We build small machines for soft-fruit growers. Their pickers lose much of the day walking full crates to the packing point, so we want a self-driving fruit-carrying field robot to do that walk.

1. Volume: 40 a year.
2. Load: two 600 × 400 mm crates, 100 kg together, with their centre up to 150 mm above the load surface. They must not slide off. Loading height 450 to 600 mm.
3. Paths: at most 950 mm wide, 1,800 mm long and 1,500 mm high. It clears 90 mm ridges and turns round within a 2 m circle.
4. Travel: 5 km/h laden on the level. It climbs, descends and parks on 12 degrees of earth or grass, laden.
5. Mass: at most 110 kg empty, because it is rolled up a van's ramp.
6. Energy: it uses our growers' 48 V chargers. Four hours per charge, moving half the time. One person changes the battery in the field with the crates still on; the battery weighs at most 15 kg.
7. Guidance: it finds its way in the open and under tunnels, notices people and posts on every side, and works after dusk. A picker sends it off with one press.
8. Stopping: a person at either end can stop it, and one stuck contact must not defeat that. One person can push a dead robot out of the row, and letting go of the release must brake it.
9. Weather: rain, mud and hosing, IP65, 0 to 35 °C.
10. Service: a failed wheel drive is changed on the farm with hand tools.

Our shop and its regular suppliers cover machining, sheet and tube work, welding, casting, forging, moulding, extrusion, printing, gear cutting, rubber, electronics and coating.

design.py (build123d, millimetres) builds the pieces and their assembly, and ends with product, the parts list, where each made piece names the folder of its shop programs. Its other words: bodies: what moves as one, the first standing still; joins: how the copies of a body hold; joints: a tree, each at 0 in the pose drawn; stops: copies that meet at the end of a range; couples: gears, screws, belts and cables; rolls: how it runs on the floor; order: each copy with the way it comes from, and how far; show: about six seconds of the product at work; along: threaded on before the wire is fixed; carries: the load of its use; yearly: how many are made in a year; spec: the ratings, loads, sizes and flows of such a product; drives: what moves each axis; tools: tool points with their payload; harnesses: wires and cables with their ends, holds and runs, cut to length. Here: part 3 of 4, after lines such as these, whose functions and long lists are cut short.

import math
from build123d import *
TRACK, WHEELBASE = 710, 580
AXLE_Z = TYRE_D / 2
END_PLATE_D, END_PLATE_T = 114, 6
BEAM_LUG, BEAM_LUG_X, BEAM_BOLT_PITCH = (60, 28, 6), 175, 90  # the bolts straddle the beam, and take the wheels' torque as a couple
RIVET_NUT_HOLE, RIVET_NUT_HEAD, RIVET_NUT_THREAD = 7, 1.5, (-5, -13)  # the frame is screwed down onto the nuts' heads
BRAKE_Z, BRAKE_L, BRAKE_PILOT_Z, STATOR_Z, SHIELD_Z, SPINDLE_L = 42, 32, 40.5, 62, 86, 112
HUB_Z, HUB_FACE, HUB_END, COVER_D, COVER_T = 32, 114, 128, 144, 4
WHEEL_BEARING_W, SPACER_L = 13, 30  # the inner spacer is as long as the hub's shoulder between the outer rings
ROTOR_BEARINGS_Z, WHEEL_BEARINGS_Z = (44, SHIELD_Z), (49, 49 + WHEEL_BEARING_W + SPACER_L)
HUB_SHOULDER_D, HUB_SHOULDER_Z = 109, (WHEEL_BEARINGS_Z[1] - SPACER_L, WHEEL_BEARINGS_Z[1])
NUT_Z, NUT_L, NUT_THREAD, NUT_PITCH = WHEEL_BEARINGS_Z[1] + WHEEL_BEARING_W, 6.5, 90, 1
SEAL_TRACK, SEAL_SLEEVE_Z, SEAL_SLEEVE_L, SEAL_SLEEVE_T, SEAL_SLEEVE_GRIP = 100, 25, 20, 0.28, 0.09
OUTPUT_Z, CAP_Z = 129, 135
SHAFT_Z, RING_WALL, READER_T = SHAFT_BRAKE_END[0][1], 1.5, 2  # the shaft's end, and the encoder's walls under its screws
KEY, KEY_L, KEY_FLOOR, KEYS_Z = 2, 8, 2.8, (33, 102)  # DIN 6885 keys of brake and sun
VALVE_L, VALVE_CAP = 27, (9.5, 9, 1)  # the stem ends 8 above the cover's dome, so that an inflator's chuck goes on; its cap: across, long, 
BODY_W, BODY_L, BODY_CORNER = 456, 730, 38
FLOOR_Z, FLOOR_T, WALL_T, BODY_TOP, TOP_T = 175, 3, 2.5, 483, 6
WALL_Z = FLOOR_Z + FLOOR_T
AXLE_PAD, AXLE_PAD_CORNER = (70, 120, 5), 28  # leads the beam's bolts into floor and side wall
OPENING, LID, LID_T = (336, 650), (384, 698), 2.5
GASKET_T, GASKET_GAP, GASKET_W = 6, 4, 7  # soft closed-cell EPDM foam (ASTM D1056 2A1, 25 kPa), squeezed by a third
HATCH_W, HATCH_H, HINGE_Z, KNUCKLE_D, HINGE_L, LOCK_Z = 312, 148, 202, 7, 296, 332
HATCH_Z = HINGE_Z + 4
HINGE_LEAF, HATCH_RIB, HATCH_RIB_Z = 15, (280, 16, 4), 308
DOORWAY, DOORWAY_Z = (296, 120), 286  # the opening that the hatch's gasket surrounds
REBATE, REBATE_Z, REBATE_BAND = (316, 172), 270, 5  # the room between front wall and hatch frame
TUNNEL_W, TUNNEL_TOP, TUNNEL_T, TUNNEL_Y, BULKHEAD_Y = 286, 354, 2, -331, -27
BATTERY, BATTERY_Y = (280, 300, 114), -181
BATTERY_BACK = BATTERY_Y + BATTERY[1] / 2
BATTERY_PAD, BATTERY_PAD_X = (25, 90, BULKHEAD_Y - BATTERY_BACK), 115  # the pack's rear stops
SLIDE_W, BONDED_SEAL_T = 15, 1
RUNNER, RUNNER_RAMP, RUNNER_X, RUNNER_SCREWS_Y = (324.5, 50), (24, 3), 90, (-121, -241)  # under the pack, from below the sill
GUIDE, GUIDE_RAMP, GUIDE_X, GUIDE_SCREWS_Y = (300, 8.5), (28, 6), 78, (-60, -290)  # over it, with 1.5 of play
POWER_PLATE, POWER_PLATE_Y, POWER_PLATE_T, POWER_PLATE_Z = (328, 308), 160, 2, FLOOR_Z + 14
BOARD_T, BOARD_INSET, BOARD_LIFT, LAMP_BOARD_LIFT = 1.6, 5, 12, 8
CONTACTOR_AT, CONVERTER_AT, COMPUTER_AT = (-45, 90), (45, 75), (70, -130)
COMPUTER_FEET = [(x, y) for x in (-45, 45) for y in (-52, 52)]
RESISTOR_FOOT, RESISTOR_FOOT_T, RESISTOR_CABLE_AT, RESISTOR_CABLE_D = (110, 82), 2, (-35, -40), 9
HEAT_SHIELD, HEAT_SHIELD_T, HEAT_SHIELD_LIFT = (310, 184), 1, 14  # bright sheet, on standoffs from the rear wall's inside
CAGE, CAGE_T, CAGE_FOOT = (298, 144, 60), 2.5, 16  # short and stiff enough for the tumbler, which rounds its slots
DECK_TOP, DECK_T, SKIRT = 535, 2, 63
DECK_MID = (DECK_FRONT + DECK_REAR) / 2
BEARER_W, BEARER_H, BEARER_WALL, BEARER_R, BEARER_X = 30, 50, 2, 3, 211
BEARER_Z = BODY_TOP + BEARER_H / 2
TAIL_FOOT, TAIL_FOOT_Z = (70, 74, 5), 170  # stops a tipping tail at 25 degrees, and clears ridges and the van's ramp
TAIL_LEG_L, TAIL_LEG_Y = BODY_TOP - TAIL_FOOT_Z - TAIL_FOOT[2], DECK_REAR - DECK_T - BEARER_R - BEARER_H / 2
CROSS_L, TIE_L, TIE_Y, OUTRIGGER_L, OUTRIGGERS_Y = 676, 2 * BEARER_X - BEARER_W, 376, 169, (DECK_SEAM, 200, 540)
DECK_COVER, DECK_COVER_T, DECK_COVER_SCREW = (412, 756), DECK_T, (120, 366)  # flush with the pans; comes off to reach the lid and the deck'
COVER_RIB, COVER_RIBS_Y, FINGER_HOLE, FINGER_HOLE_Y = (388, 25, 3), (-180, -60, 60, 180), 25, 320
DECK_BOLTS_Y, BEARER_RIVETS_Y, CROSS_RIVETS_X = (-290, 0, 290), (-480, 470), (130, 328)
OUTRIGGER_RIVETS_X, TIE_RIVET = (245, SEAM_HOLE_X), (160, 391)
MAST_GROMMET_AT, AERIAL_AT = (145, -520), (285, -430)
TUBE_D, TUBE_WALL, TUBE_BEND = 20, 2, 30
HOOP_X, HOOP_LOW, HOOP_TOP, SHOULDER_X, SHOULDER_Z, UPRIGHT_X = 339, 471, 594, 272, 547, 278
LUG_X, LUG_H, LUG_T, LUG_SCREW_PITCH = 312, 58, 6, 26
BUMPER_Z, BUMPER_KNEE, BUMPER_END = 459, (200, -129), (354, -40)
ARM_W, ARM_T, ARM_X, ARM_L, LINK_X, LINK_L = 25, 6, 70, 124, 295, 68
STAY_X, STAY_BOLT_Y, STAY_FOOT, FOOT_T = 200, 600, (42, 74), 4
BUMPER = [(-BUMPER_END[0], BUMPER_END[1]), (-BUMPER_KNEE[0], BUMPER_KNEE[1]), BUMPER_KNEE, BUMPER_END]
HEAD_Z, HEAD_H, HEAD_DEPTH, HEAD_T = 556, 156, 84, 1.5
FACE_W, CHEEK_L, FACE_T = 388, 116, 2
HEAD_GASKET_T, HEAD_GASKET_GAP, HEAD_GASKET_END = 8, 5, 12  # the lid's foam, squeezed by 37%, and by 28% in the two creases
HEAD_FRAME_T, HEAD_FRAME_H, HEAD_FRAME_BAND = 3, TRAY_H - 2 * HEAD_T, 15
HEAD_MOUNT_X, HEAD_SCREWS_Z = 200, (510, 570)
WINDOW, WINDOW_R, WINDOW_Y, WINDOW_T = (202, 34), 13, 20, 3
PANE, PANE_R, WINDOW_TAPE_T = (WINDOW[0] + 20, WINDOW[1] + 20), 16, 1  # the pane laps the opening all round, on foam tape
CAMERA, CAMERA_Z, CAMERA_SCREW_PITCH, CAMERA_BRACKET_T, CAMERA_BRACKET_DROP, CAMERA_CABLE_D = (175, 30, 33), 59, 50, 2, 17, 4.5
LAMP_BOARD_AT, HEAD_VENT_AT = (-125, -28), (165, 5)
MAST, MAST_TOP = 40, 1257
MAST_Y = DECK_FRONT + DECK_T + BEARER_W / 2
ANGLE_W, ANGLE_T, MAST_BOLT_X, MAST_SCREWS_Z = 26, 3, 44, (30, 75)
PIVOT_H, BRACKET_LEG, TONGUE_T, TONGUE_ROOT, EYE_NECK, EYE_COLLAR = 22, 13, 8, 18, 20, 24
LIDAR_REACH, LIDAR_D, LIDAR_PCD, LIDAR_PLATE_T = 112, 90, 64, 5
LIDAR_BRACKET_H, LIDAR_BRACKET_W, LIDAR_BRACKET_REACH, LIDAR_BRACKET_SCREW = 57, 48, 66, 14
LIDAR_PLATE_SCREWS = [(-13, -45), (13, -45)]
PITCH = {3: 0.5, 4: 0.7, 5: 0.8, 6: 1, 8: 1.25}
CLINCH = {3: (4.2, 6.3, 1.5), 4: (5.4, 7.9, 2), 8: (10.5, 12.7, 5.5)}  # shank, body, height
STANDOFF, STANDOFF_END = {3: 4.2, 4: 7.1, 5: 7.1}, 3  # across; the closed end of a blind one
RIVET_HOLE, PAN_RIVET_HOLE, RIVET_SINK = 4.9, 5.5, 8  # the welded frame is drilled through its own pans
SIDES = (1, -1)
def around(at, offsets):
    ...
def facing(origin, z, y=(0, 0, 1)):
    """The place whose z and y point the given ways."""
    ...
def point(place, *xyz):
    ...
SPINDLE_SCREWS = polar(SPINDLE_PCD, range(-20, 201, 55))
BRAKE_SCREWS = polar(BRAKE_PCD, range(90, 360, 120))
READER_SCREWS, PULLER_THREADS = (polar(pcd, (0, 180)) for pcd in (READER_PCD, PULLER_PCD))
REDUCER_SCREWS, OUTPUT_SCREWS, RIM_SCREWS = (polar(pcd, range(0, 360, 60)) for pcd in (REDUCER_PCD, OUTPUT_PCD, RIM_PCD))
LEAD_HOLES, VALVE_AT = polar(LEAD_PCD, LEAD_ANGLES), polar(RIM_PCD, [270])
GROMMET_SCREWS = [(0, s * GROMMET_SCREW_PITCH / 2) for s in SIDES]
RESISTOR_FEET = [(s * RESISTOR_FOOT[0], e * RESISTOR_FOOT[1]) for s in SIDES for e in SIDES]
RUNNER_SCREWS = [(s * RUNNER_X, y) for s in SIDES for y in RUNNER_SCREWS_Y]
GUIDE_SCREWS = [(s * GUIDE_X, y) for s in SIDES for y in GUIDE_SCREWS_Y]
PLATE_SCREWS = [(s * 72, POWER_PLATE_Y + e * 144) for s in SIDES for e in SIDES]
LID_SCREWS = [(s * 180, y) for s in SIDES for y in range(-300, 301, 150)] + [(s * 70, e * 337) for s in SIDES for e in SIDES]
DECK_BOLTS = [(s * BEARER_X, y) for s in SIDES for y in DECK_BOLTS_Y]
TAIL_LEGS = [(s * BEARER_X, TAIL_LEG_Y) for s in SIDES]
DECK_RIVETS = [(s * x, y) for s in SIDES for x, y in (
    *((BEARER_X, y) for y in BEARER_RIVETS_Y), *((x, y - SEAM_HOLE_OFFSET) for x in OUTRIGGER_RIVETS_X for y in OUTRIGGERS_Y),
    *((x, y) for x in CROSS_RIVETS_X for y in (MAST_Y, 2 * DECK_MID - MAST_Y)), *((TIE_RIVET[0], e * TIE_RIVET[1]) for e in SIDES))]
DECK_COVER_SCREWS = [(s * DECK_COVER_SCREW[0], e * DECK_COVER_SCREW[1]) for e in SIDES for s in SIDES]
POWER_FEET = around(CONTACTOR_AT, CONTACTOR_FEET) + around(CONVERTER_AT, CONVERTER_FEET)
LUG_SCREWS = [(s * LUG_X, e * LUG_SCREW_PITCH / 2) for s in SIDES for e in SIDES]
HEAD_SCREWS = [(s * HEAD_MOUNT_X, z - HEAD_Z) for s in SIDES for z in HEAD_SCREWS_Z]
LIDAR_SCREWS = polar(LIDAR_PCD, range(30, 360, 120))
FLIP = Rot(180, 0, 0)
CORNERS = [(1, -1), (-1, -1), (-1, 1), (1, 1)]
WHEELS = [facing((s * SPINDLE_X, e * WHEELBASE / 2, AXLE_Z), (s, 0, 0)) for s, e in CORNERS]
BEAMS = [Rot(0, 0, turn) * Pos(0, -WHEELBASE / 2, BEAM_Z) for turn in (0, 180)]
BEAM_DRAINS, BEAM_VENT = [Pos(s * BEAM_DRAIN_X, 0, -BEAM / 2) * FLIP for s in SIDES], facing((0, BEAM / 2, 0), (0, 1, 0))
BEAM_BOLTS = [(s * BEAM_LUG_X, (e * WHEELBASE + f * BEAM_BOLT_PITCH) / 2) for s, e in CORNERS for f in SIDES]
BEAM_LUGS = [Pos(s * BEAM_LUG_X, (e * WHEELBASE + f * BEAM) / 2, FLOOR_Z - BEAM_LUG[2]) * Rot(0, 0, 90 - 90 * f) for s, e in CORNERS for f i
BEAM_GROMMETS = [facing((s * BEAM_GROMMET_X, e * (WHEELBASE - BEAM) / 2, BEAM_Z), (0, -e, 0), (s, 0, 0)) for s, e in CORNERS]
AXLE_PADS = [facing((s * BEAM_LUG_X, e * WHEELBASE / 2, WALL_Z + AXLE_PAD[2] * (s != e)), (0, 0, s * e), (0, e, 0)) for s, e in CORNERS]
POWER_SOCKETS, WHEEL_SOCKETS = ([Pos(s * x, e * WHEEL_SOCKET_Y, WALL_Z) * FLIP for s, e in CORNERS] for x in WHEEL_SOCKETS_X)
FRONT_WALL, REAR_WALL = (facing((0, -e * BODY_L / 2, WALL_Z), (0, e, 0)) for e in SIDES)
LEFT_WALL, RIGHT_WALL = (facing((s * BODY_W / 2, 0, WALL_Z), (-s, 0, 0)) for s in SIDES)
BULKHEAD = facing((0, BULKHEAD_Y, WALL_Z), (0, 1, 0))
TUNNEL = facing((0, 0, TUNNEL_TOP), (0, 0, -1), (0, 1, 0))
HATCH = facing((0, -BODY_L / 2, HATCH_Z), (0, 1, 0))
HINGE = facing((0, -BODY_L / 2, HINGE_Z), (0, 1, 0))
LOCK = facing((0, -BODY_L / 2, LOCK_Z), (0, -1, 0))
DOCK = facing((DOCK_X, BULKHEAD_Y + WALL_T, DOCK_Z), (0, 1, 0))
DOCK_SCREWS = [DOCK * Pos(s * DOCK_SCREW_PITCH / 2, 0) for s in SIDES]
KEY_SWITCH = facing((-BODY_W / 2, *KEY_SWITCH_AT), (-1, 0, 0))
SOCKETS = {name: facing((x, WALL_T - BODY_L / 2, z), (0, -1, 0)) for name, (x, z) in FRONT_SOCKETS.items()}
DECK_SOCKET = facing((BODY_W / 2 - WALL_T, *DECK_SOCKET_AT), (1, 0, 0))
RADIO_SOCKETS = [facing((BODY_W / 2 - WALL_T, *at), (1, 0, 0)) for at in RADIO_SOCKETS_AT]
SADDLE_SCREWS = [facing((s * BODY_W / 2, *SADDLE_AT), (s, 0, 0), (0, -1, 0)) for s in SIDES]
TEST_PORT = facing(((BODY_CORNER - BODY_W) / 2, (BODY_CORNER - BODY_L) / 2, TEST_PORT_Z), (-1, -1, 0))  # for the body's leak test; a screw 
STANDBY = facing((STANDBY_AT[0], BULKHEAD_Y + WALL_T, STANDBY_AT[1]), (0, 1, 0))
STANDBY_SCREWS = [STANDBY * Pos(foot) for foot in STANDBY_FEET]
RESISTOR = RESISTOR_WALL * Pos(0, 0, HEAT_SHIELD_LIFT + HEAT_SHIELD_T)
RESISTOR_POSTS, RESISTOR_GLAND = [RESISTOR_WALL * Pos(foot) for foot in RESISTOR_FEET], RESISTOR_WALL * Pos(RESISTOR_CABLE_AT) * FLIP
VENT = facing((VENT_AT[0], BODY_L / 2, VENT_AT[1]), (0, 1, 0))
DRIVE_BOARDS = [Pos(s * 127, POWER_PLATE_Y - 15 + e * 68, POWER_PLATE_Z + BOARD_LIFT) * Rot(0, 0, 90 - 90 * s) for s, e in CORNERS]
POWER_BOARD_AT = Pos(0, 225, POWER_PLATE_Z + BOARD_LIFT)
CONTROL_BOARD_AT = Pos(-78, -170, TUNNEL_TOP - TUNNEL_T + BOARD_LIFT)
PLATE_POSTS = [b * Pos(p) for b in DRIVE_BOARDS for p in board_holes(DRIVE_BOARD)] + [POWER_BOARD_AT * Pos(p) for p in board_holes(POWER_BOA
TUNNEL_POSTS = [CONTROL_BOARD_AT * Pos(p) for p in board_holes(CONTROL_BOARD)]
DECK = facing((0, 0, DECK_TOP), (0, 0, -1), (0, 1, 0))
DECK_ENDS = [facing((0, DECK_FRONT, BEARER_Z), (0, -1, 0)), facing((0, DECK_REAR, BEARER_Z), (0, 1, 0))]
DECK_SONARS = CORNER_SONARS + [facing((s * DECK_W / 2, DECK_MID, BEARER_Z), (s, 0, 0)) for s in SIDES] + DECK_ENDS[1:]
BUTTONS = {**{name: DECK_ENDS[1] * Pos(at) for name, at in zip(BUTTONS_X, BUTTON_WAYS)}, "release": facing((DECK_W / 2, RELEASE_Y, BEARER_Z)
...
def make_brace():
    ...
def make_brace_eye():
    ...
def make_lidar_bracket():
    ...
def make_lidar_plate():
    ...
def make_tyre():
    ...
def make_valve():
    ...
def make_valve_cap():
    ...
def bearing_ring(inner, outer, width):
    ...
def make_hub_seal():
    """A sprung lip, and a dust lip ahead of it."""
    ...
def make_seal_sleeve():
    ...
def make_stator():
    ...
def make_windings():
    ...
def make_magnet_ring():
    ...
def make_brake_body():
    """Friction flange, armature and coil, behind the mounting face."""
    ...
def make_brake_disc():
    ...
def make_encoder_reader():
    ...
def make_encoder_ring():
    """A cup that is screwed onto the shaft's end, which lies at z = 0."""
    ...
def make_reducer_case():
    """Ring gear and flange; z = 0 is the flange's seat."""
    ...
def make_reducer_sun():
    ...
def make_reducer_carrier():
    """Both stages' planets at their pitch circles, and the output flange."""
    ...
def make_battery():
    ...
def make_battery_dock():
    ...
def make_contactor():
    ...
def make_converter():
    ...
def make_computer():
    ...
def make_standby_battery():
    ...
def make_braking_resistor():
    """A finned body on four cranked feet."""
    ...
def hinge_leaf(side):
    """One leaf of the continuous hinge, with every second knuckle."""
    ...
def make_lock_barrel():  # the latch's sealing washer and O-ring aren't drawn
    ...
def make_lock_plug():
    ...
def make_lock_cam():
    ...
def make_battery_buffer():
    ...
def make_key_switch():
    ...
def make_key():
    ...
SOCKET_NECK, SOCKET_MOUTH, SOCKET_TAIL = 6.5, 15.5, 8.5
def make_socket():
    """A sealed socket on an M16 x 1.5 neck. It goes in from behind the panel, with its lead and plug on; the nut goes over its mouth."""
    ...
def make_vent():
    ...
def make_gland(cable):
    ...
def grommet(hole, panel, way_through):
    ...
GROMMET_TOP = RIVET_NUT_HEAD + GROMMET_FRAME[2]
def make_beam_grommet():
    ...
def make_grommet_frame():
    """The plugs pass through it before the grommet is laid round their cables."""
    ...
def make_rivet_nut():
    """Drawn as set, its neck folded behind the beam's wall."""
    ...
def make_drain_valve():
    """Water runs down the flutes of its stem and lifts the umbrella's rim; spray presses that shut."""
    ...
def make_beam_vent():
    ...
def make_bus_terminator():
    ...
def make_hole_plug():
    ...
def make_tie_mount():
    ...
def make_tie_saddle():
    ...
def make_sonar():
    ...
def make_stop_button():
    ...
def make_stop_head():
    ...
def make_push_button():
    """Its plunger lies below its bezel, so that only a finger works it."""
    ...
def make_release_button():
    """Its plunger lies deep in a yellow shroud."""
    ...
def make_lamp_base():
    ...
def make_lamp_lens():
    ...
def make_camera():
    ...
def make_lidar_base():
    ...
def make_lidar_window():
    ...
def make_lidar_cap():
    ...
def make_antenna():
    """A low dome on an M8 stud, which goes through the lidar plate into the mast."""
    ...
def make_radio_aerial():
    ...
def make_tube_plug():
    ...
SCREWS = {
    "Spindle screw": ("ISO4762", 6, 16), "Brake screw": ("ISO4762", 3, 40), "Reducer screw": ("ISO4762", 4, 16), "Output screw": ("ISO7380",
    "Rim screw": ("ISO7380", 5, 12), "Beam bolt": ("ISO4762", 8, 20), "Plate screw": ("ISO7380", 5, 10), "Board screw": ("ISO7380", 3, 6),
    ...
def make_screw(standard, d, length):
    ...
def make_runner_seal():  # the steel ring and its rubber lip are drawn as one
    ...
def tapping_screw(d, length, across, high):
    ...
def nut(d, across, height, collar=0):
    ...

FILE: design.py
def clinch_nut(d):
    shank, across, height = CLINCH[d]
    with BuildPart() as part:
        boss(shank, -0.9, 0)
        boss(across, 0, height)
        bore(d, -0.9, height)
    return part.part


CLOSED_NUT_DEPTH = 10


def make_closed_nut():
    shank, across, _ = CLINCH[8]
    with BuildPart() as part:
        boss(shank, -0.9, 0)
        boss(across, 0, CLOSED_NUT_DEPTH + 2)
        bore(8, -0.9, CLOSED_NUT_DEPTH)
    return part.part


def standoff(d, length, closed=0):
    with BuildPart() as part:
        boss(STANDOFF[d], 0, length)
        bore(d, closed, length)
    return part.part


def make_shaft_key():
    with BuildPart() as key:
        with BuildSketch(Plane.ZX):
            SlotOverall(KEY_L, KEY)
        extrude(amount=KEY)
    return key.part


def make_slot_nut():
    half = [(3.9, -2.5), (3.9, -4.3), (6.8, -4.3), (6.8, -7.5), (3.5, -10.5)]
    with BuildPart() as part:
        extrude(outline(half + [(-x, z) for x, z in half[::-1]], Plane.XZ), 11, both=True)
        bore(6, -10.5, 0)
    return part.part


RIVET_D, RIVET_GRIP, MANDREL_D = 4.8, DECK_T + BEARER_WALL, 3


def make_deck_rivet():
    """Drawn as set, its blind end swollen by the mandrel."""
    end = -RIVET_GRIP - RIVET_D
    with BuildPart() as rivet:
        revolve(section([(MANDREL_D, 0), (RIVET_SINK, 0), (RIVET_D, (RIVET_D - RIVET_SINK) / 2), (RIVET_D, -RIVET_GRIP), (6, -RIVET_GRIP), (7, -RIVET_GRIP - 2),
                         (5.2, end), (MANDREL_D, end)]))
    return rivet.part


def make_rivet_mandrel():
    end = -RIVET_GRIP - RIVET_D
    with BuildPart() as mandrel:
        boss(MANDREL_D, end, -1)
        boss(4.4, end - 2, end)
        chamfer(mandrel.edges().sort_by(Axis.Z)[0], 1)
    return mandrel.part


def lift(z):
    return Pos(0, 0, z)


def level(points, z, on=Location()):
    return [on * Pos(x, y, z) for x, y in points]


def in_wheels(z=0, points=((0, 0),), turn=Location()):
    return [place * turn for wheel in WHEELS for place in level(points, z, wheel)]


def behind(places, t):
    """Where the nuts of fittings bear, on the back of a panel t thick."""
    return [place * lift(-t) * FLIP for place in places]


def before(places, t):
    """Where the nuts of sockets bear, on the outside of a panel t thick."""
    return [place * lift(t) for place in places]


def copies(piece, places, on=Location()):
    return [on * place * piece for place in places]


if __name__ == "__main__":
    screw = {name: make_screw(*size) for name, size in SCREWS.items()}
    socket, nut_m4, nut_m8, lock_nut = make_socket(), clinch_nut(4), make_closed_nut(), nut(6, 10, 5.2, 1.8)
    stops = [HEAD * HEAD_STOP, BUTTONS["stop"]]
    hoops = [facing((0, 0, 0), (0, -s, 0)) for s in SIDES]
    guard_screws = [end * Pos(p) for end in DECK_ENDS for p in LUG_SCREWS]
    stay_bolts = level([(s * BEARER_X, STAY_BOLT_Y) for s in SIDES], DECK_TOP)
    mast_bolts = level([(s * MAST_BOLT_X, MAST_Y) for s in SIDES], DECK_TOP)
    grommet_screws = [entry * Pos(at) for entry in BEAM_GROMMETS for at in GROMMET_SCREWS]
    computer_feet = level(around(COMPUTER_AT, COMPUTER_FEET), TUNNEL_TOP)
    power_feet = level(POWER_FEET, POWER_PLATE_Z + POWER_PLATE_T)
    rotor_bearings = [wheel * lift(z) for wheel in WHEELS for z in ROTOR_BEARINGS_Z]
    wheel_bearings = [wheel * lift(z) for wheel in WHEELS for z in WHEEL_BEARINGS_Z]
    bumper_ends = [facing((*end, BUMPER_Z), Vector(end) - Vector(knee)) for end, knee in (BUMPER[:2], BUMPER[:1:-1])]
    arm_z, lid_z, frame_depth = BUMPER_Z + TUBE_D / 2, BODY_TOP + GASKET_GAP, DECK_T + BEARER_H
    tie_z = DECK_TOP - DECK_T - BEARER_W / 2

    assembly = Compound(children=[
        lift(FLOOR_Z) * make_floor(),  # Floor-1
        FRONT_WALL * make_front_wall(),  # Front wall-1
        REAR_WALL * make_rear_wall(),  # Rear wall-1
        LEFT_WALL * make_left_wall(),  # Left wall-1
        RIGHT_WALL * make_right_wall(),  # Right wall-1
        BULKHEAD * make_bulkhead(),  # Bulkhead-1
        TUNNEL * make_battery_tunnel(),  # Battery tunnel-1
        lift(BODY_TOP - TOP_T) * make_top_frame(),  # Top frame-1
        lift(BODY_TOP) * make_lid_gasket(),  # Lid gasket-1
        lift(lid_z) * make_lid(),  # Lid-1
        *copies(standoff(4, TOP_T + GASKET_GAP, STANDOFF_END), level(LID_SCREWS, BODY_TOP - TOP_T)),  # Lid standoff
        *copies(screw["Lid screw"], level(LID_SCREWS, lid_z + LID_T)),  # Lid screw
        *copies(make_axle_pad(), AXLE_PADS),  # Axle pad
        *copies(nut_m8, level(BEAM_BOLTS, WALL_Z + AXLE_PAD[2])),  # Beam nut
        *copies(nut_m8, behind(level(DECK_BOLTS, BODY_TOP), TOP_T)),  # Deck nut
        *copies(screw["Wall screw"], SADDLE_SCREWS + [TEST_PORT]),  # Wall screw
        *copies(make_tie_saddle(), behind(SADDLE_SCREWS, WALL_T)),  # Tie saddle
        *copies(nut_m4, behind([TEST_PORT], WALL_T)),  # Wall nut
        HATCH * make_hatch(),  # Hatch-1
        Pos(0, WALL_T - BODY_L / 2, HATCH_RIB_Z) * make_hatch_rib(),  # Hatch rib-1
        HATCH * Pos(0, REBATE_Z - HATCH_Z, WALL_T) * make_hatch_spacer(),  # Hatch spacer-1
        HATCH * Pos(0, REBATE_Z - HATCH_Z, WALL_T + GASKET_GAP) * make_hatch_frame(),  # Hatch frame-1
        HATCH * Pos(0, DOORWAY_Z - HATCH_Z, WALL_T + GASKET_GAP - GASKET_T) * make_hatch_seal(),  # Hatch seal-1
        HINGE * hinge_leaf(-1),  # Hinge fixed leaf-1
        HINGE * hinge_leaf(1),  # Hinge moving leaf-1
        LOCK * make_lock_barrel(),  # Lock barrel-1
        LOCK * make_lock_plug(),  # Lock plug-1
        LOCK * make_lock_cam(),  # Lock cam-1
        *copies(screw["Cam screw"], behind([LOCK], 19)),  # Cam screw
        *copies(nut(19, 22, 3), behind([LOCK], WALL_T)),  # Lock nut
        *copies(make_battery_buffer(), level([(s * RUNNER_X, HATCH_H / 2) for s in SIDES], WALL_T, HATCH)),  # Battery buffer
        *copies(make_battery_runner(), [facing((s * RUNNER_X - SLIDE_W / 2, BATTERY_BACK, WALL_Z), (1, 0, 0)) for s in SIDES]),  # Battery runner
        *copies(make_runner_seal(), behind(level(RUNNER_SCREWS, WALL_Z), FLOOR_T)),  # Runner seal
        *copies(tapping_screw(4.8, 19, 9.1, 4), behind(level(RUNNER_SCREWS, WALL_Z), FLOOR_T + BONDED_SEAL_T)),  # Runner screw
        *copies(make_battery_guide(), [facing((s * GUIDE_X + SLIDE_W / 2, BATTERY_BACK, TUNNEL_TOP - TUNNEL_T), (-1, 0, 0), (0, 0, -1)) for s in SIDES]),  # Battery guide
        *copies(tapping_screw(3.5, 9.5, 6.6, 2.9), level(GUIDE_SCREWS, TUNNEL_TOP)),  # Guide screw
        *copies(make_battery_pad(), [facing((s * BATTERY_PAD_X, BULKHEAD_Y, DOORWAY_Z), (0, -1, 0)) for s in SIDES]),  # Battery pad
        Pos(0, BATTERY_Y, WALL_Z + RUNNER[1]) * make_battery(),  # Battery-1
        DOCK * make_battery_dock(),  # Battery dock-1
        KEY_SWITCH * make_key_switch(),  # Key switch-1
        KEY_SWITCH * make_key(),  # Switch key-1
        *copies(socket, [SOCKETS["head"], DECK_SOCKET, HEAD * HEAD_SOCKET, *WHEEL_SOCKETS]),  # Signal socket
        *copies(socket, POWER_SOCKETS),  # Power socket
        SOCKETS["camera"] * socket,  # Camera socket-1
        SOCKETS["lidar"] * socket,  # Lidar socket-1
        *copies(socket, [SOCKETS["antenna"], *RADIO_SOCKETS]),  # Antenna socket
        *copies(nut(16, 19, 3), before([*SOCKETS.values(), DECK_SOCKET], WALL_T) + before([HEAD * HEAD_SOCKET], HEAD_T) + behind([HEAD * HEAD_GLAND], HEAD_T)
                + behind([VENT], WALL_T) + before(RADIO_SOCKETS, WALL_T) + before(WHEEL_SOCKETS + POWER_SOCKETS, FLOOR_T) + behind([AERIAL], DECK_T)
                + behind([RESISTOR_GLAND], WALL_T) + behind([HEAD * HEAD_VENT], HEAD_T)),  # Socket nut
        *copies(make_vent(), [VENT, HEAD * HEAD_VENT]),  # Vent
        Pos(0, POWER_PLATE_Y, POWER_PLATE_Z) * make_power_plate(),  # Power plate-1
        *copies(standoff(5, POWER_PLATE_Z - FLOOR_Z, STANDOFF_END), level(PLATE_SCREWS, FLOOR_Z)),  # Plate standoff
        *copies(screw["Plate screw"], level(PLATE_SCREWS, POWER_PLATE_Z + POWER_PLATE_T)),  # Plate screw
        *copies(make_drive_board(), DRIVE_BOARDS),  # Drive board
        POWER_BOARD_AT * make_power_board(),  # Power board-1
        CONTROL_BOARD_AT * make_control_board(),  # Control board-1
        *copies(standoff(3, BOARD_LIFT), PLATE_POSTS + TUNNEL_POSTS, lift(-BOARD_LIFT)),  # Board standoff
        *copies(screw["Board screw"], [post * lift(BOARD_T) for post in PLATE_POSTS + TUNNEL_POSTS + level(LAMP_POSTS, LAMP_BOARD_LIFT, HEAD)]),  # Board screw
        Pos(*CONTACTOR_AT, POWER_PLATE_Z + POWER_PLATE_T) * make_contactor(),  # Contactor-1
        Pos(*CONVERTER_AT, POWER_PLATE_Z + POWER_PLATE_T) * make_converter(),  # Converter-1
        Pos(*COMPUTER_AT, TUNNEL_TOP) * make_computer(),  # Computer-1
        STANDBY * make_standby_battery(),  # Standby battery-1
        RESISTOR * make_braking_resistor(),  # Braking resistor-1
        *copies(standoff(5, HEAT_SHIELD_LIFT, STANDOFF_END), RESISTOR_POSTS),  # Resistor standoff
        RESISTOR * lift(-HEAT_SHIELD_T) * make_heat_shield(),  # Heat shield-1
        RESISTOR * lift(RESISTOR_FOOT_T + CAGE[2]) * FLIP * make_resistor_cage(),  # Resistor cage-1
        *copies(screw["Resistor screw"], level(RESISTOR_FEET, RESISTOR_FOOT_T + CAGE_T, RESISTOR)),  # Resistor screw
        RESISTOR_GLAND * make_gland(RESISTOR_CABLE_D),  # Resistor gland-1
        *copies(screw["Unit screw"], [foot * lift(4) for foot in power_feet + computer_feet + DOCK_SCREWS + STANDBY_SCREWS]),  # Unit screw
        *copies(nut_m4, behind(power_feet, POWER_PLATE_T) + behind(computer_feet, TUNNEL_T) + behind(DOCK_SCREWS + STANDBY_SCREWS, WALL_T)),  # Unit nut

        *copies(make_beam(), BEAMS),  # Beam
        *copies(make_beam_lug(), BEAM_LUGS),  # Beam lug
        *copies(screw["Beam bolt"], behind(level(BEAM_BOLTS, FLOOR_Z), BEAM_LUG[2])),  # Beam bolt
        *copies(make_beam_grommet(), BEAM_GROMMETS),  # Beam grommet
        *copies(make_grommet_frame(), BEAM_GROMMETS),  # Grommet frame
        *copies(make_rivet_nut(), grommet_screws),  # Grommet nut
        *copies(screw["Grommet screw"], before(grommet_screws, GROMMET_TOP)),  # Grommet screw
        *copies(make_drain_valve(), [beam * drain for beam in BEAMS for drain in BEAM_DRAINS]),  # Drain valve
        *copies(make_beam_vent(), [beam * BEAM_VENT for beam in BEAMS]),  # Beam vent
        *copies(make_end_plate(), in_wheels(-END_PLATE_T)),  # End plate
        *copies(make_spindle(), WHEELS),  # Spindle
        *copies(screw["Spindle screw"], in_wheels(-END_PLATE_T, SPINDLE_SCREWS, FLIP)),  # Spindle screw
        *copies(make_stator(), in_wheels(STATOR_Z)),  # Motor stator
        *copies(make_windings(), in_wheels(STATOR_Z)),  # Motor windings
        *copies(make_magnet_ring(), in_wheels(STATOR_Z)),  # Motor rotor
        *copies(make_rotor_shaft(), WHEELS),  # Rotor shaft
        *copies(make_shaft_key(), [wheel * Pos(0, KEY_FLOOR, z) for wheel in WHEELS for z in KEYS_Z]),  # Shaft key
        *copies(bearing_ring(10, 15.1, 8), rotor_bearings),  # Rotor bearing inner ring
        *copies(bearing_ring(15.2, 26, 8), rotor_bearings),  # Rotor bearing outer ring
        *copies(make_end_shield(), in_wheels(SHIELD_Z)),  # End shield
        *copies(make_brake_body(), in_wheels(BRAKE_Z)),  # Brake body
        *copies(make_brake_disc(), in_wheels(BRAKE_Z)),  # Brake disc
        *copies(make_encoder_reader(), in_wheels(BRAKE_Z - BRAKE_L)),  # Encoder reader
        *copies(make_encoder_ring(), in_wheels(SHAFT_Z)),  # Encoder ring
        *copies(screw["Brake screw"], in_wheels(BRAKE_Z - BRAKE_L, BRAKE_SCREWS, FLIP)),  # Brake screw
        *copies(screw["Reader screw"], in_wheels(BRAKE_Z - BRAKE_L - READER_T, READER_SCREWS, FLIP)),  # Reader screw
        *copies(screw["Ring screw"], in_wheels(SHAFT_Z - RING_WALL, turn=FLIP)),  # Ring screw
        *copies(make_reducer_case(), in_wheels(SPINDLE_L)),  # Reducer case
        *copies(make_reducer_sun(), in_wheels(SPINDLE_L)),  # Reducer sun
        *copies(make_reducer_carrier(), in_wheels(SPINDLE_L)),  # Reducer carrier
        *copies(screw["Reducer screw"], in_wheels(SPINDLE_L + 6, REDUCER_SCREWS)),  # Reducer screw
        *copies(make_hub(), WHEELS),  # Hub
        *copies(make_hub_seal(), in_wheels(HUB_Z)),  # Hub seal
        *copies(make_seal_sleeve(), in_wheels(SEAL_SLEEVE_Z)),  # Seal sleeve
        *copies(make_grass_shield(), WHEELS),  # Grass shield
        *copies(bearing_ring(90, 98, WHEEL_BEARING_W), wheel_bearings),  # Wheel bearing inner ring
        *copies(bearing_ring(98.1, 115, WHEEL_BEARING_W), wheel_bearings),  # Wheel bearing outer ring
        *copies(make_bearing_nut(), in_wheels(NUT_Z)),  # Bearing nut
        *copies(make_inner_spacer(), in_wheels(HUB_SHOULDER_Z[0])),  # Inner spacer
        *copies(make_wheel_cover(), WHEELS),  # Wheel cover
        *copies(screw["Output screw"], in_wheels(CAP_Z, OUTPUT_SCREWS)),  # Output screw
        *copies(screw["Rim screw"], in_wheels(HUB_FACE + COVER_T, RIM_SCREWS)),  # Rim screw
        *copies(make_tyre(), [facing((s * TRACK / 2, e * WHEELBASE / 2, AXLE_Z), (e, 0, 0)) for s, e in CORNERS]),  # Tyre
        *copies(make_valve(), in_wheels(HUB_FACE, VALVE_AT)),  # Valve
        *copies(make_valve_cap(), in_wheels(HUB_FACE, VALVE_AT)),  # Valve cap

        *copies(make_long_bearer(), level([(s * BEARER_X, DECK_MID) for s in SIDES], BEARER_Z)),  # Long bearer
        DECK_ENDS[0] * lift(-DECK_T - BEARER_W / 2) * make_cross_bearer(),  # Cross bearer-1
        DECK_ENDS[1] * lift(-DECK_T - BEARER_W / 2) * make_rear_bearer(),  # Rear bearer-1
        *copies(make_deck_tie(), [Rot(0, 0, 90 - 90 * e) * Pos(0, TIE_Y, tie_z) for e in SIDES]),  # Deck tie
        *copies(make_cover_boss(), behind(level(DECK_COVER_SCREWS, DECK_TOP), DECK_T)),  # Cover boss
        *copies(make_tail_leg(), level(TAIL_LEGS, BODY_TOP - TAIL_LEG_L)),  # Tail leg
        *copies(make_tail_foot(), level(TAIL_LEGS, TAIL_FOOT_Z)),  # Tail foot
        *copies(make_outrigger(), [Pos(s * OUTRIGGER_ROOT, y, tie_z) * Rot(0, 90 - 90 * s, 0) for s in SIDES for y in OUTRIGGERS_Y]),  # Outrigger
        *copies(make_short_sleeve(), behind(guard_screws + BRACKETS[1::2], DECK_T)),  # Short sleeve
        *copies(make_long_sleeve(), behind(stay_bolts, DECK_T)),  # Long sleeve
        *copies(make_mast_sleeve(), behind(mast_bolts, DECK_T)),  # Mast sleeve
        *copies(screw["Deck bolt"], level(DECK_BOLTS, BODY_TOP + BEARER_WALL)),  # Deck bolt
        *copies(make_hole_plug(), level(DECK_BOLTS, DECK_TOP - DECK_T)),  # Hole plug
        DECK * make_front_pan(),  # Front pan-1
        DECK * make_rear_pan(),  # Rear pan-1
        *copies(make_crate_stop(), CRATE_STOPS),  # Crate stop
        lift(DECK_TOP - DECK_T) * make_deck_cover(),  # Deck cover-1
        *copies(make_cover_rib(), [facing((0, y - COVER_RIB[2] / 2, DECK_TOP - DECK_T), (0, 1, 0), (0, 0, -1)) for y in COVER_RIBS_Y]),  # Cover rib
        *copies(screw["Cover screw"], level(DECK_COVER_SCREWS, DECK_TOP - DECK_T + DECK_COVER_T)),  # Cover screw
        *copies(make_deck_rivet(), level(DECK_RIVETS, DECK_TOP)),  # Deck rivet
        *copies(make_rivet_mandrel(), level(DECK_RIVETS, DECK_TOP)),  # Rivet mandrel
        Pos(*MAST_GROMMET_AT, DECK_TOP) * grommet(30, DECK_T, 24),  # Deck grommet-1
        AERIAL * make_radio_aerial(),  # Radio aerial-1
        *copies(make_sonar(), DECK_SONARS + [HEAD * HEAD_SONAR]),  # Sonar
        *copies(nut(18, 22, 4), behind(DECK_SONARS, DECK_T) + behind([HEAD * HEAD_SONAR], FACE_T)),  # Sonar nut
        TERMINATOR * make_bus_terminator(),  # Bus terminator-1
        *copies(make_stop_button(), stops),  # Stop button
        *copies(make_stop_head(), stops),  # Stop head
        BUTTONS["send"] * make_push_button(),  # Send button-1
        BUTTONS["release"] * make_release_button(),  # Release button-1
        *copies(nut(22, 27, 5), behind(stops[:1], HEAD_T) + behind(BUTTONS.values(), DECK_T) + behind([KEY_SWITCH], WALL_T)),  # Button nut
        *copies(make_tie_mount(), TIE_MOUNTS.values()),  # Tie mount

        *copies(make_front_hoop(), hoops, GUARDS[0]),  # Front hoop
        *copies(make_rear_hoop(), hoops, GUARDS[1]),  # Rear hoop
        *copies(make_upright(), level([(s * UPRIGHT_X, 0) for s in SIDES], HOOP_LOW, GUARDS[0])),  # Upright
        *copies(make_head_mount(), [facing((s * HEAD_MOUNT_X, -TUBE_D / 2, HOOP_LOW), (0, -1, 0)) for s in SIDES], GUARDS[0]),  # Head mount
        *copies(make_guard_lug(), [g * Pos(0, (TUBE_D + LUG_T) / 2) * hoop * Pos(LUG_X, BEARER_Z, -LUG_T / 2) for g in GUARDS for hoop in hoops]),  # Guard lug
        *copies(make_bumper(), [g * lift(BUMPER_Z) for g in GUARDS]),  # Bumper
        *copies(make_bumper_arm(), [g * Pos(s * ARM_X, -TUBE_D / 2, arm_z) for g in GUARDS for s in SIDES]),  # Bumper arm
        *copies(make_bumper_link(), [g * Pos(s * LINK_X, -TUBE_D / 2, arm_z) for g in GUARDS for s in SIDES]),  # Bumper link
        *copies(make_tube_plug(), [g * end for g in GUARDS for end in bumper_ends]),  # Tube plug
        *copies(make_stay(), [facing((s * STAY_X, 0, HOOP_TOP), (0, 1, -1), (0, 1, 1)) for s in SIDES], GUARDS[1]),  # Stay
        *copies(make_stay_foot(), [Pos(-s * BEARER_X, STAY_BOLT_Y, DECK_TOP + FOOT_T / 2) * Rot(0, 90 + 90 * s, 0) * lift(-FOOT_T / 2) for s in SIDES]),  # Stay foot
        *copies(screw["Guard screw"], [place * lift(LUG_T) for place in guard_screws]),  # Guard screw
        *copies(lock_nut, behind(guard_screws, DECK_T + BEARER_W)),  # Guard nut
        *copies(screw["Stay bolt"], stay_bolts, lift(FOOT_T)),  # Stay bolt
        *copies(lock_nut, behind(stay_bolts, frame_depth)),  # Stay nut

        HEAD * make_head_tray(),  # Head tray-1
        HEAD * HEAD_FRAME * make_head_frame(),  # Head frame-1
        HEAD * FACE * lift(HEAD_GASKET_DEPTH) * make_head_gasket(),  # Head gasket-1
        HEAD * FACE * make_head_face(),  # Head face-1
        HEAD * FACE * Pos(0, WINDOW_Y, FACE_T) * make_window_tape(),  # Window tape-1
        HEAD * FACE * Pos(0, WINDOW_Y, FACE_T + WINDOW_TAPE_T) * make_window(),  # Window-1

        *copies(screw["Head screw"], level(HEAD_SCREWS, HEAD_T, HEAD)),  # Head screw
        *copies(screw["Face screw"], FACE_SCREWS, HEAD),  # Face screw
        *copies(standoff(4, HEAD_FRAME_T + HEAD_GASKET_GAP, STANDOFF_END), FACE_POSTS, HEAD),  # Face standoff
        *copies(make_lamp_base(), LAMPS, HEAD),  # Lamp base
        *copies(make_lamp_lens(), LAMPS, HEAD),  # Lamp lens
        *copies(screw["Lamp screw"], [place * lift(3) for place in LAMP_SCREWS], HEAD),  # Lamp screw
        *copies(clinch_nut(3), behind(LAMP_SCREWS, FACE_T), HEAD),  # Lamp nut
        HEAD * CAMERA_SHELF * make_camera_bracket(),  # Camera bracket-1
        HEAD * CAMERA_AT * make_camera(),  # Camera-1
        *copies(screw["Camera screw"], [facing((s * CAMERA_SCREW_PITCH / 2, -CAMERA_BRACKET_T, CAMERA_Z), (0, -1, 0)) for s in SIDES], HEAD * CAMERA_SHELF),  # Camera screw
        *copies(screw["Bracket screw"], behind(BRACKET_SCREWS, 0), HEAD),  # Bracket screw
        *copies(nut_m4, [place * lift(HEAD_T + CAMERA_BRACKET_T) for place in BRACKET_SCREWS], HEAD),  # Bracket nut
        HEAD * HEAD_GLAND * make_gland(CAMERA_CABLE_D),  # Gland-1
        HEAD * Pos(*LAMP_BOARD_AT, LAMP_BOARD_LIFT) * make_lamp_board(),  # Lamp board-1
        *copies(standoff(3, LAMP_BOARD_LIFT, STANDOFF_END), level(LAMP_POSTS, 0, HEAD)),  # Head standoff

        MAST_ANGLES[0] * make_mast(),  # Mast-1
        *copies(make_mast_angle(), MAST_ANGLES),  # Mast angle
        *copies(screw["Mast bolt"], mast_bolts, lift(ANGLE_T)),  # Mast bolt
        *copies(nut(8, 13, 6.8, 2.4), behind(mast_bolts, frame_depth)),  # Mast nut
        *copies(make_slot_nut(), ANGLE_SCREWS + CAP_SCREWS),  # Slot nut
        *copies(screw["Slot screw"], [p * lift(ANGLE_T) for p in ANGLE_SCREWS] + [p * lift((LIDAR_BRACKET_W - MAST) / 2) for p in CAP_SCREWS]),  # Slot screw
        *copies(make_brace_bracket(), BRACKETS),  # Brace bracket
        *copies(screw["Foot screw"], BRACKETS[1::2], lift(ANGLE_T)),  # Foot screw
        *copies(lock_nut, behind(BRACKETS[1::2], DECK_T + BEARER_W)),  # Foot nut
        *copies(make_brace(), [eye * lift(EYE_COLLAR) for eye in EYES[::2]]),  # Brace
        *copies(make_brace_eye(), EYES),  # Brace eye
        *copies(screw["Pivot screw"], [eye * facing((TONGUE_T / 2 + ANGLE_T, 0, 0), (1, 0, 0)) for eye in EYES]),  # Pivot screw
        *copies(lock_nut, [eye * facing((-TONGUE_T / 2, 0, 0), (-1, 0, 0)) for eye in EYES]),  # Pivot nut
        Pos(0, MAST_Y, MAST_TOP) * make_lidar_bracket(),  # Lidar bracket-1
        Pos(0, MAST_Y, MAST_TOP) * make_lidar_plate(),  # Lidar plate-1
        *copies(tapping_screw(4.8, 19, 9.1, 4), level(around((0, MAST_Y), LIDAR_PLATE_SCREWS), MAST_TOP + LIDAR_PLATE_T)),  # Lidar plate screw
        Pos(0, MAST_Y, MAST_TOP + LIDAR_PLATE_T) * make_antenna(),  # Antenna-1
        LIDAR * make_lidar_base(),  # Lidar base-1
        LIDAR * make_lidar_window(),  # Lidar window-1
        LIDAR * make_lidar_cap(),  # Lidar cap-1
        *copies(screw["Lidar screw"], behind(level(LIDAR_SCREWS, 0, LIDAR), LIDAR_PLATE_T)),  # Lidar screw
    ])


# ---- The product

GREEN, BEAM_GREEN, BLACK = "#2f3d2c paint", "#22322c paint", "#17181c paint"
SHEET_ALLOY, BAR_ALLOY, TUBE_ALLOY, STEEL = "aluminium 5052-H32", "aluminium 6061-T6", "aluminium 6063-T6", "mild steel S235"
WHEEL_NAMES = ["front left", "front right", "rear right", "rear left"]
X, Y, Z = Vector(1, 0, 0), Vector(0, 1, 0), Vector(0, 0, 1)


def made(material, finish, *names):
    return {name: {"folder": name.lower().replace(" ", "_"), "material": material, "finish": finish} for name in names}


def bought(name, material, finish, grams, *threads, **more):
    return {"bought": name, "material": material, "finish": finish, "grams": grams, **({"threads": list(threads)} if threads else {}), **more}


def thread(male, d, pitch, z0, z1, at=(0, 0)):
    return {"male": male, "d": d, "pitch": pitch, "from": [*at, z0], "to": [*at, z1]}


def some(name, first, last=None):
    """The copies first to last, or 1 to first."""
    return [f"{name}-{k}" for k in (range(first, last + 1) if last else range(1, first + 1))]


def share(name, k, count):
    """The k-th set of count copies."""
    return some(name, (k - 1) * count + 1, k * count)


def each(k, *names):
    return [f"{name}-{k}" for name in names]


def joined(parts, to, how):
    return [[part, to, how] for part in parts]


def mount(key):
    return f"Tie mount-{list(TIE_MOUNTS).index(key) + 1}"


def mounts(*starts):
    return [mount(key) for key in TIE_MOUNTS if key.startswith(starts)]


def put(parts, *moves):
    """A step of assembly; the moves lead from the place outward."""
    step = {"put": [parts] if isinstance(parts, str) else parts}
    if len(moves) == 1:
        return {**step, "from": tuple(moves[0].normalized()), "travel": moves[0].length}
    return {**step, "path": [tuple(move) for move in moves]} if moves else step


def group(name, steps, *moves):
    return [{"group": name, "steps": steps}, put("@" + name, *moves)]


MOTOR = "frameless torque motor 70 x 18, bore 40, 48 V, 1.25 N m at 8.2 A, 3.5 N m peak, Hall sensors, thermistor"
REDUCER = "two-stage planetary reducer 25:1, output flange with 0.5 of end float each way, 30 N m rated, 75 N m peak"
BRAKE = "spring-applied holding brake 1.5 N m, 12 V 8 W, bore 8, 56 x 32, flange, with encoder seat and socket"
ENCODER = "magnetic kit encoder, cupped ring 20, bore 8, 5 V, 4096 steps, open-drain outputs"
WHEEL_BEARING = "sealed ball bearing 61818-2RS C4, 90 x 115 x 13"
HINGE_UNIT = "continuous hinge 296 x 30, aluminium, weld-on"
CAM_LOCK = "quarter-turn cam latch 19 x 16, square socket for a T-key, cranked cam 24 x 3 with ramps, IP65"
KEY_UNIT = "key switch 22 mm, 3 positions (push, off, run), 2 NO, key free only when off, 60 V DC 5 A, IP65, with key and ring"
STOP_UNIT = "emergency stop button 22 mm, one-piece, 40 mm head, twist release, 2 NC, 3 A, IP65"
LAMP_UNIT = "LED lamp cluster 12 V 3 W, 100 x 30, with base gasket, IP67"
RIVET = "blind rivet 4.8 x 10, countersunk head 90 degrees, set in a stack of 4"
VALVE_UNIT = f"screw-in tyre valve M8, {VALVE_L} long, 8V1 mouth, with sealing ring and cap"
CABLE_ENTRY = "cable entry for a 38 mm hole: clamping frame and slit conical grommet for cables of 7 and 5 mm, IP66"
LIDAR_UNIT = "16-line lidar 360 degrees, power over Ethernet 8 W, IP67"
SOCKET_THREAD = thread(True, 16, 1.5, 0, SOCKET_NECK)

pieces = {
    **made(SHEET_ALLOY, GREEN, "Floor", "Front wall", "Rear wall", "Left wall", "Right wall", "Bulkhead", "Battery tunnel", "Top frame", "Lid", "Hatch",
           "Hatch rib", "Hatch spacer", "Hatch frame", "Front pan", "Rear pan", "Deck cover", "Head tray", "Head frame", "Head face", "Axle pad", "Cover rib"),
    **made(TUBE_ALLOY, GREEN, "Crate stop"),
    **made(SHEET_ALLOY, "aluminium", "Power plate", "Camera bracket", "Lidar plate", "Heat shield", "Resistor cage"),
    **made("foam", "black foam", "Lid gasket", "Hatch seal", "Head gasket"),
    **made("rubber EPDM", "black rubber", "Battery pad"),
    **made("acetal (POM)", "white plastic", "Battery runner", "Battery guide"),
    **made(STEEL, BEAM_GREEN, "Beam", "Beam lug", "End plate"),
    **made(BAR_ALLOY, "#3c3e43 anodised aluminium", "Spindle", "Hub", "Wheel cover", "Grass shield"),
    **made(BAR_ALLOY, "aluminium", "End shield", "Inner spacer", "Brace eye"),
    **made("steel C45", "blackened steel", "Bearing nut"),
    **made("alloy steel 42CrMo4", "steel", "Rotor shaft"),
    **made(TUBE_ALLOY, BLACK, "Long bearer", "Cross bearer", "Rear bearer", "Deck tie", "Outrigger", "Short sleeve", "Long sleeve", "Mast sleeve", "Cover boss",
           "Tail leg"),
    **made(SHEET_ALLOY, BLACK, "Tail foot"),
    **made(TUBE_ALLOY, "#17181c anodised aluminium", "Mast", "Brace"),
    **made(STEEL, "#26282f paint", "Front hoop", "Rear hoop", "Bumper", "Upright", "Stay", "Stay foot", "Guard lug", "Bumper arm", "Bumper link", "Head mount"),
    **made("stainless steel 304", "stainless steel", "Mast angle", "Brace bracket"),
    **made("acrylic", "smoked clear", "Window"),
    **made("ASA", "black plastic", "Lidar bracket"),
    **made("FR4", "green", "Drive board", "Power board", "Control board", "Lamp board"),
    **made("foam", "black foam", "Window tape"),
    "Tyre": bought("tubeless pneumatic tyre 13 x 5.00-6, 330 x 120, 135 kg", "rubber", "#3a3836 rubber", 1900),
    "Valve": bought(VALVE_UNIT, "brass", "nickel", 17, thread(True, 8, 1.25, 0, -9)),
    "Valve cap": bought(VALVE_UNIT, "brass", "nickel", 2),
    "Motor stator": bought(MOTOR, "laminated silicon steel", "steel", 161),
    "Motor windings": bought(MOTOR, "copper, potted", "copper", 113),
    "Motor rotor": bought(MOTOR, "steel ring with neodymium magnets", "nickel", 112),
    "Reducer case": bought(REDUCER, "steel", "blackened steel", 420),
    "Reducer sun": bought(REDUCER, "steel", "steel", 15),
    "Reducer carrier": bought(REDUCER, "steel", "steel", 380, *[thread(False, 5, 0.8, OUTPUT_Z - SPINDLE_L, OUTPUT_Z - SPINDLE_L - 8, p) for p in OUTPUT_SCREWS]),
    "Brake body": bought(BRAKE, "mild steel S235", "zinc steel", 380, *[thread(False, 3, 0.5, -BRAKE_L, 6 - BRAKE_L, p) for p in READER_SCREWS]),
    "Brake disc": bought(BRAKE, "steel hub, aluminium disc with linings", "black linings", 22),
    "Encoder reader": bought(ENCODER, "PBT-GF30", "black plastic", 14),
    "Encoder ring": bought(ENCODER, "steel", "steel", 12),
    "Rotor bearing inner ring": {"bought": "BEARING 6000"},
    "Rotor bearing outer ring": {"bought": "BEARING 6000"},
    "Wheel bearing inner ring": bought(WHEEL_BEARING, "bearing steel", "ground steel", 105),
    "Wheel bearing outer ring": bought(WHEEL_BEARING, "bearing steel", "ground steel", 170),
    "Hub seal": bought("rotary shaft seal 100 x 120 x 12, type AS with dust lip, nbr", "rubber NBR", "black rubber", 58),
    "Seal sleeve": bought("shaft wear sleeve for 100 mm, 0.28 x 20, stainless, hard-coated, ground without lead to Ra 0.4", "stainless steel", "ground steel", 14),
    "Shaft key": bought("parallel key DIN 6885 A 2 x 2 x 8", "steel C45", "steel", 0.25),
    "Battery": bought("LiFePO4 battery pack 48 V 25 Ah, 15 cells, 50 A (80 A for 10 s), with protection board, thermistor, CAN charge gauge, "
                      "50 A slow main fuse and 5 A auxiliary fuse", "ABS", "#2a4a78 plastic", 11000),
    "Battery dock": bought("floating blind-mate battery connector 60 V 80 A with auxiliary contact, two data contacts and leads", "PBT-GF30 V0", "black plastic", 45),
    "Standby battery": bought("LiFePO4 standby battery 12 V 1.5 Ah with charger, protection board, thermistor, 5 A fuse and leads", "ABS", "black plastic", 240),
    "Braking resistor": bought("finned braking resistor 2 ohm, 600 W continuous in free air, 1.5 kW for 60 s, IP65, with thermal switch (opens at 200 C, 2 A) "
                               "and silicone cable", "aluminium", "#17181c anodised aluminium", 1700),
    "Contactor": bought("sealed DC contactor 60 V 100 A, coil 12 V 4 W, M5 studs", "PBT-GF30 V0", "black plastic", 130),
    "Converter": bought("DC-DC converter 48 V to 12 V 10 A, potted", "aluminium", "aluminium", 290),
    "Computer": bought("fanless AI computer 21 TOPS, 12 V 30 W, with CAN, USB 3, PoE port, 4G and WLAN", "aluminium", "dark grey paint", 520),
    "Hinge fixed leaf": bought(HINGE_UNIT, SHEET_ALLOY, "aluminium", 30),
    "Hinge moving leaf": bought(HINGE_UNIT, SHEET_ALLOY, "aluminium", 25),
    "Lock barrel": bought(CAM_LOCK, "zinc die-cast", "chrome", 18, thread(True, 19, 1, 0, -16)),
    "Lock plug": bought(CAM_LOCK, "zinc die-cast", "chrome", 14, thread(False, 5, 0.8, -19, -11)),
    "Lock cam": bought(CAM_LOCK, "mild steel", "zinc steel", 10),
    "Lock nut": bought("panel nut M19 x 1", "zinc steel", "zinc steel", 3, thread(False, 19, 1, 0, 3)),
    "Battery buffer": bought("conical rubber buffer 20 x 33", "rubber", "black rubber", 9),
    "Key switch": bought(KEY_UNIT, "zinc die-cast", "chrome", 55, thread(True, 22, 1.5, 0, -13)),
    "Switch key": bought(KEY_UNIT, "brass, nickel-plated", "nickel", 10),
    "Signal socket": bought("M12 panel socket, rear-mounted, 12 pins, with leads, IP67", "brass", "nickel", 22, SOCKET_THREAD),
    "Power socket": bought("M12 L-coded power panel socket, rear-mounted, 5 pins, 63 V 16 A, with leads, IP67", "brass", "nickel", 26, SOCKET_THREAD),
    "Camera socket": bought("USB-C panel socket M16, rear-mounted, with lead, IP67", "PA6", "black plastic", 12, SOCKET_THREAD),
    "Lidar socket": bought("M12 X-coded panel socket, rear-mounted, with patch lead, IP67", "brass", "nickel", 22, SOCKET_THREAD),
    "Antenna socket": bought("BNC bulkhead socket M16, rear-mounted, with coaxial lead, IP67", "brass", "nickel", 22, SOCKET_THREAD),
    "Vent": bought("membrane vent M16, IP68", "PA6", "black plastic", 3, thread(True, 16, 1.5, 0, -9)),
    "Gland": bought("split cable gland M16 for leads with plugs, IP67", "PA6", "black plastic", 7, thread(True, 16, 1.5, 0, -8)),
    "Resistor gland": bought("cable gland M16, cable 4.5 to 10 mm, silicone seal, IP68", "brass", "nickel", 24, thread(True, 16, 1.5, 0, -8)),
    "Socket nut": bought("panel nut M16 x 1.5", "brass", "nickel", 3, thread(False, 16, 1.5, 0, 3)),
    "Sonar": bought("ultrasonic range sensor M18, 12 V 0.2 W, RS-485, IP67", "PBT-GF30", "#24262a plastic", 20, thread(True, 18, 1, 0, -20)),
    "Bus terminator": bought("RS-485 terminator 120 ohm, potted, self-adhesive, with two leads", "PA6", "black plastic", 4),
    "Sonar nut": bought("panel nut M18 x 1", "PA6", "black plastic", 1, thread(False, 18, 1, 0, 4)),
    "Stop button": bought(STOP_UNIT, "PA6", "#b8a23a plastic", 35, thread(True, 22, 1.5, 0, -13)),
    "Stop head": bought(STOP_UNIT, "PA6", "red plastic", 14),
    "Send button": bought("recessed panel push button 22 mm, momentary, 2 A, IP67", "stainless steel", "stainless steel", 30, thread(True, 22, 1.5, 0, -13)),
    "Release button": bought("shrouded hold-to-run push button 22 mm, momentary, 2 NO, 2 A, IP67", "PA6", "yellow plastic", 28, thread(True, 22, 1.5, 0, -13)),
    "Button nut": bought("panel nut M22 x 1.5", "PA6", "grey plastic", 2, thread(False, 22, 1.5, 0, 5)),
    "Lamp base": bought(LAMP_UNIT, "aluminium", "aluminium", 25),
    "Lamp lens": bought(LAMP_UNIT, "PC", "white plastic", 9),
    "Camera": bought("stereo camera 175 x 30 x 33, 120 mm base, USB 3, 5 V 2 W", "aluminium", "black paint", 135,
                     *[{"male": False, "d": 3, "pitch": 0.5, "from": [s * CAMERA_SCREW_PITCH / 2, -CAMERA[1] / 2, 0],
                        "to": [s * CAMERA_SCREW_PITCH / 2, 7 - CAMERA[1] / 2, 0]} for s in SIDES]),
    "Lidar base": bought(LIDAR_UNIT, "aluminium", "#c9cacf paint", 330, *[thread(False, 4, 0.7, 0, 9, p) for p in LIDAR_SCREWS]),
    "Lidar window": bought(LIDAR_UNIT, "PC", "#101c1e plastic", 160),
    "Lidar cap": bought(LIDAR_UNIT, "aluminium", "#c9cacf paint", 50),
    "Antenna": bought("active GNSS antenna 46 mm, M8 stud, 3.3 V, IP67", "ASA", "#a9abb0 plastic", 50, thread(True, 8, 1.25, 0, -22)),
    "Radio aerial": bought("4G and WLAN puck antenna 80 mm, M16 stud, two leads, IP67", "ASA", "black plastic", 120, thread(True, 16, 1.5, 0, -14)),
    "Beam grommet": bought(CABLE_ENTRY, "rubber EPDM", "black rubber", 17),
    "Grommet frame": bought(CABLE_ENTRY, "PA6-GF30", "black plastic", 32),
    "Grommet nut": bought("blind rivet nut M5, closed end, flat head with seal, sheet 0.5-3", "zinc steel", "zinc steel", 3.5,
                          thread(False, 5, 0.8, *RIVET_NUT_THREAD), set=True),
    "Drain valve": bought("push-in umbrella drain valve for an 8 mm hole in a 2 mm wall", "silicone", "black rubber", 0.5),
    "Beam vent": bought("push-in membrane vent for a 12 mm hole in a 2 mm wall, IP68", "TPE", "black rubber", 2),
    "Deck grommet": bought("narrow-lipped open grommet, 24 bore, for a 30 mm hole in 2 mm sheet", "rubber", "black rubber", 3.5),
    "Runner seal": bought("self-centring bonded seal for a 5 mm screw, 10 x 1, with NBR lip", "stainless steel", "stainless steel", 0.4),
    "Hole plug": bought("push-in rubber bung for a 16 mm hole", "rubber EPDM", "black rubber", 1.5),
    "Tie mount": bought("self-adhesive cable tie mount 18 x 18", "PA6", "black plastic", 0.8),
    "Tie saddle": bought("cable tie saddle with a closed M4 brass insert", "PA6", "black plastic", 2, thread(False, 4, 0.7, 0, 7)),
    "Tube plug": bought("ribbed tube plug for 20 mm round tube", "LDPE", "black plastic", 1.3, flexible=True),
    "Deck rivet": bought(RIVET, "aluminium AlMg3.5", "aluminium", 0.52, set=True),
    "Rivet mandrel": bought(RIVET, "mild steel", "zinc steel", 0.56, set=True),
    "Slot nut": bought("slot nut, slot 8, M6", "steel", "zinc steel", 11, thread(False, 6, 1, -2.5, -10.5)),
    **{name: bought("closed-end self-clinching nut M8", "stainless steel", "stainless steel", 8, thread(False, 8, 1.25, -0.9, CLOSED_NUT_DEPTH))
       for name in ("Beam nut", "Deck nut")},
    **{name: {"bought": "CLINCH M4"} for name in ("Unit nut", "Bracket nut", "Wall nut")},
    **{name: {"bought": "ISO7040 M6", "finish": "stainless steel"} for name in ("Guard nut", "Stay nut", "Foot nut", "Pivot nut")},
    **{name: {"bought": f"{standard} M{d}x{length}", "finish": "stainless steel"} for name, (standard, d, length) in SCREWS.items()},
    "Lamp nut": {"bought": "CLINCH M3"},
    "Resistor standoff": bought(f"closed-end self-clinching standoff M5, {HEAT_SHIELD_LIFT} long, stainless", "stainless steel", "stainless steel", 2.7,
                                thread(False, 5, 0.8, HEAT_SHIELD_LIFT, STANDOFF_END)),
    "Guide screw": {"bought": "TAPPING 3.5x9.5", "finish": "stainless steel"},
    "Mast nut": {"bought": "ISO7040 M8", "finish": "stainless steel"},
    **{name: {"bought": "TAPPING 4.8x19", "finish": "stainless steel"} for name in ("Runner screw", "Lidar plate screw")},
    "Board standoff": {"bought": f"STANDOFF M3x{BOARD_LIFT}"},
    **{name: bought(f"closed-end self-clinching standoff M{d}, {length} long", "steel", "zinc steel", grams, thread(False, d, PITCH[d], length, STANDOFF_END))
       for name, d, length, grams in (("Head standoff", 3, LAMP_BOARD_LIFT, 0.6), ("Lid standoff", 4, TOP_T + GASKET_GAP, 2.4),
                                      ("Plate standoff", 5, POWER_PLATE_Z - FLOOR_Z, 2.7), ("Face standoff", 4, HEAD_FRAME_T + HEAD_GASKET_GAP, 2))},
}

bodies = {"chassis": ["Floor-1"],
          "hatch": each(1, "Hatch", "Hatch rib", "Hinge moving leaf", "Lock barrel", "Lock nut") + some("Battery buffer", 2),
          "lock": each(1, "Lock plug", "Lock cam", "Cam screw")}
joints = [
    {"name": "hatch", "type": "hinge", "on": "chassis", "moves": "hatch", "at": point(HINGE, 0, 0, 0), "axis": [1, 0, 0], "range": [0, 180],
     "after": {"lock": 90}, "holds_by": "hand"},
    {"name": "lock", "type": "hinge", "on": "hatch", "moves": "lock", "at": point(LOCK, 0, 0, 0), "axis": [0, 1, 0], "range": [0, 90],
     "holds_by": ["Lock plug-1", "Lock barrel-1"]},  # by its sprung detent, which isn't drawn
]
couples, drives, wheel_steps = [], [], []

# Aluminium is TIG welded, steel MIG welded; stators, magnet rings and grass shields are bonded with retaining compound, brace eyes with epoxy.
# Bearing nuts and screws without a lock nut are set with thread locker, which also seals those that pass a wall; it isn't listed as a join
# The seams of body, beams and head are welded tight all round. Flange sealant lies under spindles and wheel covers; it isn't drawn
# The "press" of self-clinching nuts and standoffs squeezes the sheet into their undercut; they are drawn at the hole's size
WALLS, END_BEARERS = each(1, "Front wall", "Rear wall", "Left wall", "Right wall"), each(1, "Cross bearer", "Rear bearer")
UNDER_RIVETS = [tube for k in (1, 2) for tube in ([f"Long bearer-{k}"] * len(BEARER_RIVETS_Y) + share("Outrigger", k, 3) * len(OUTRIGGER_RIVETS_X)
                                                  + END_BEARERS * len(CROSS_RIVETS_X) + some("Deck tie", 2))]
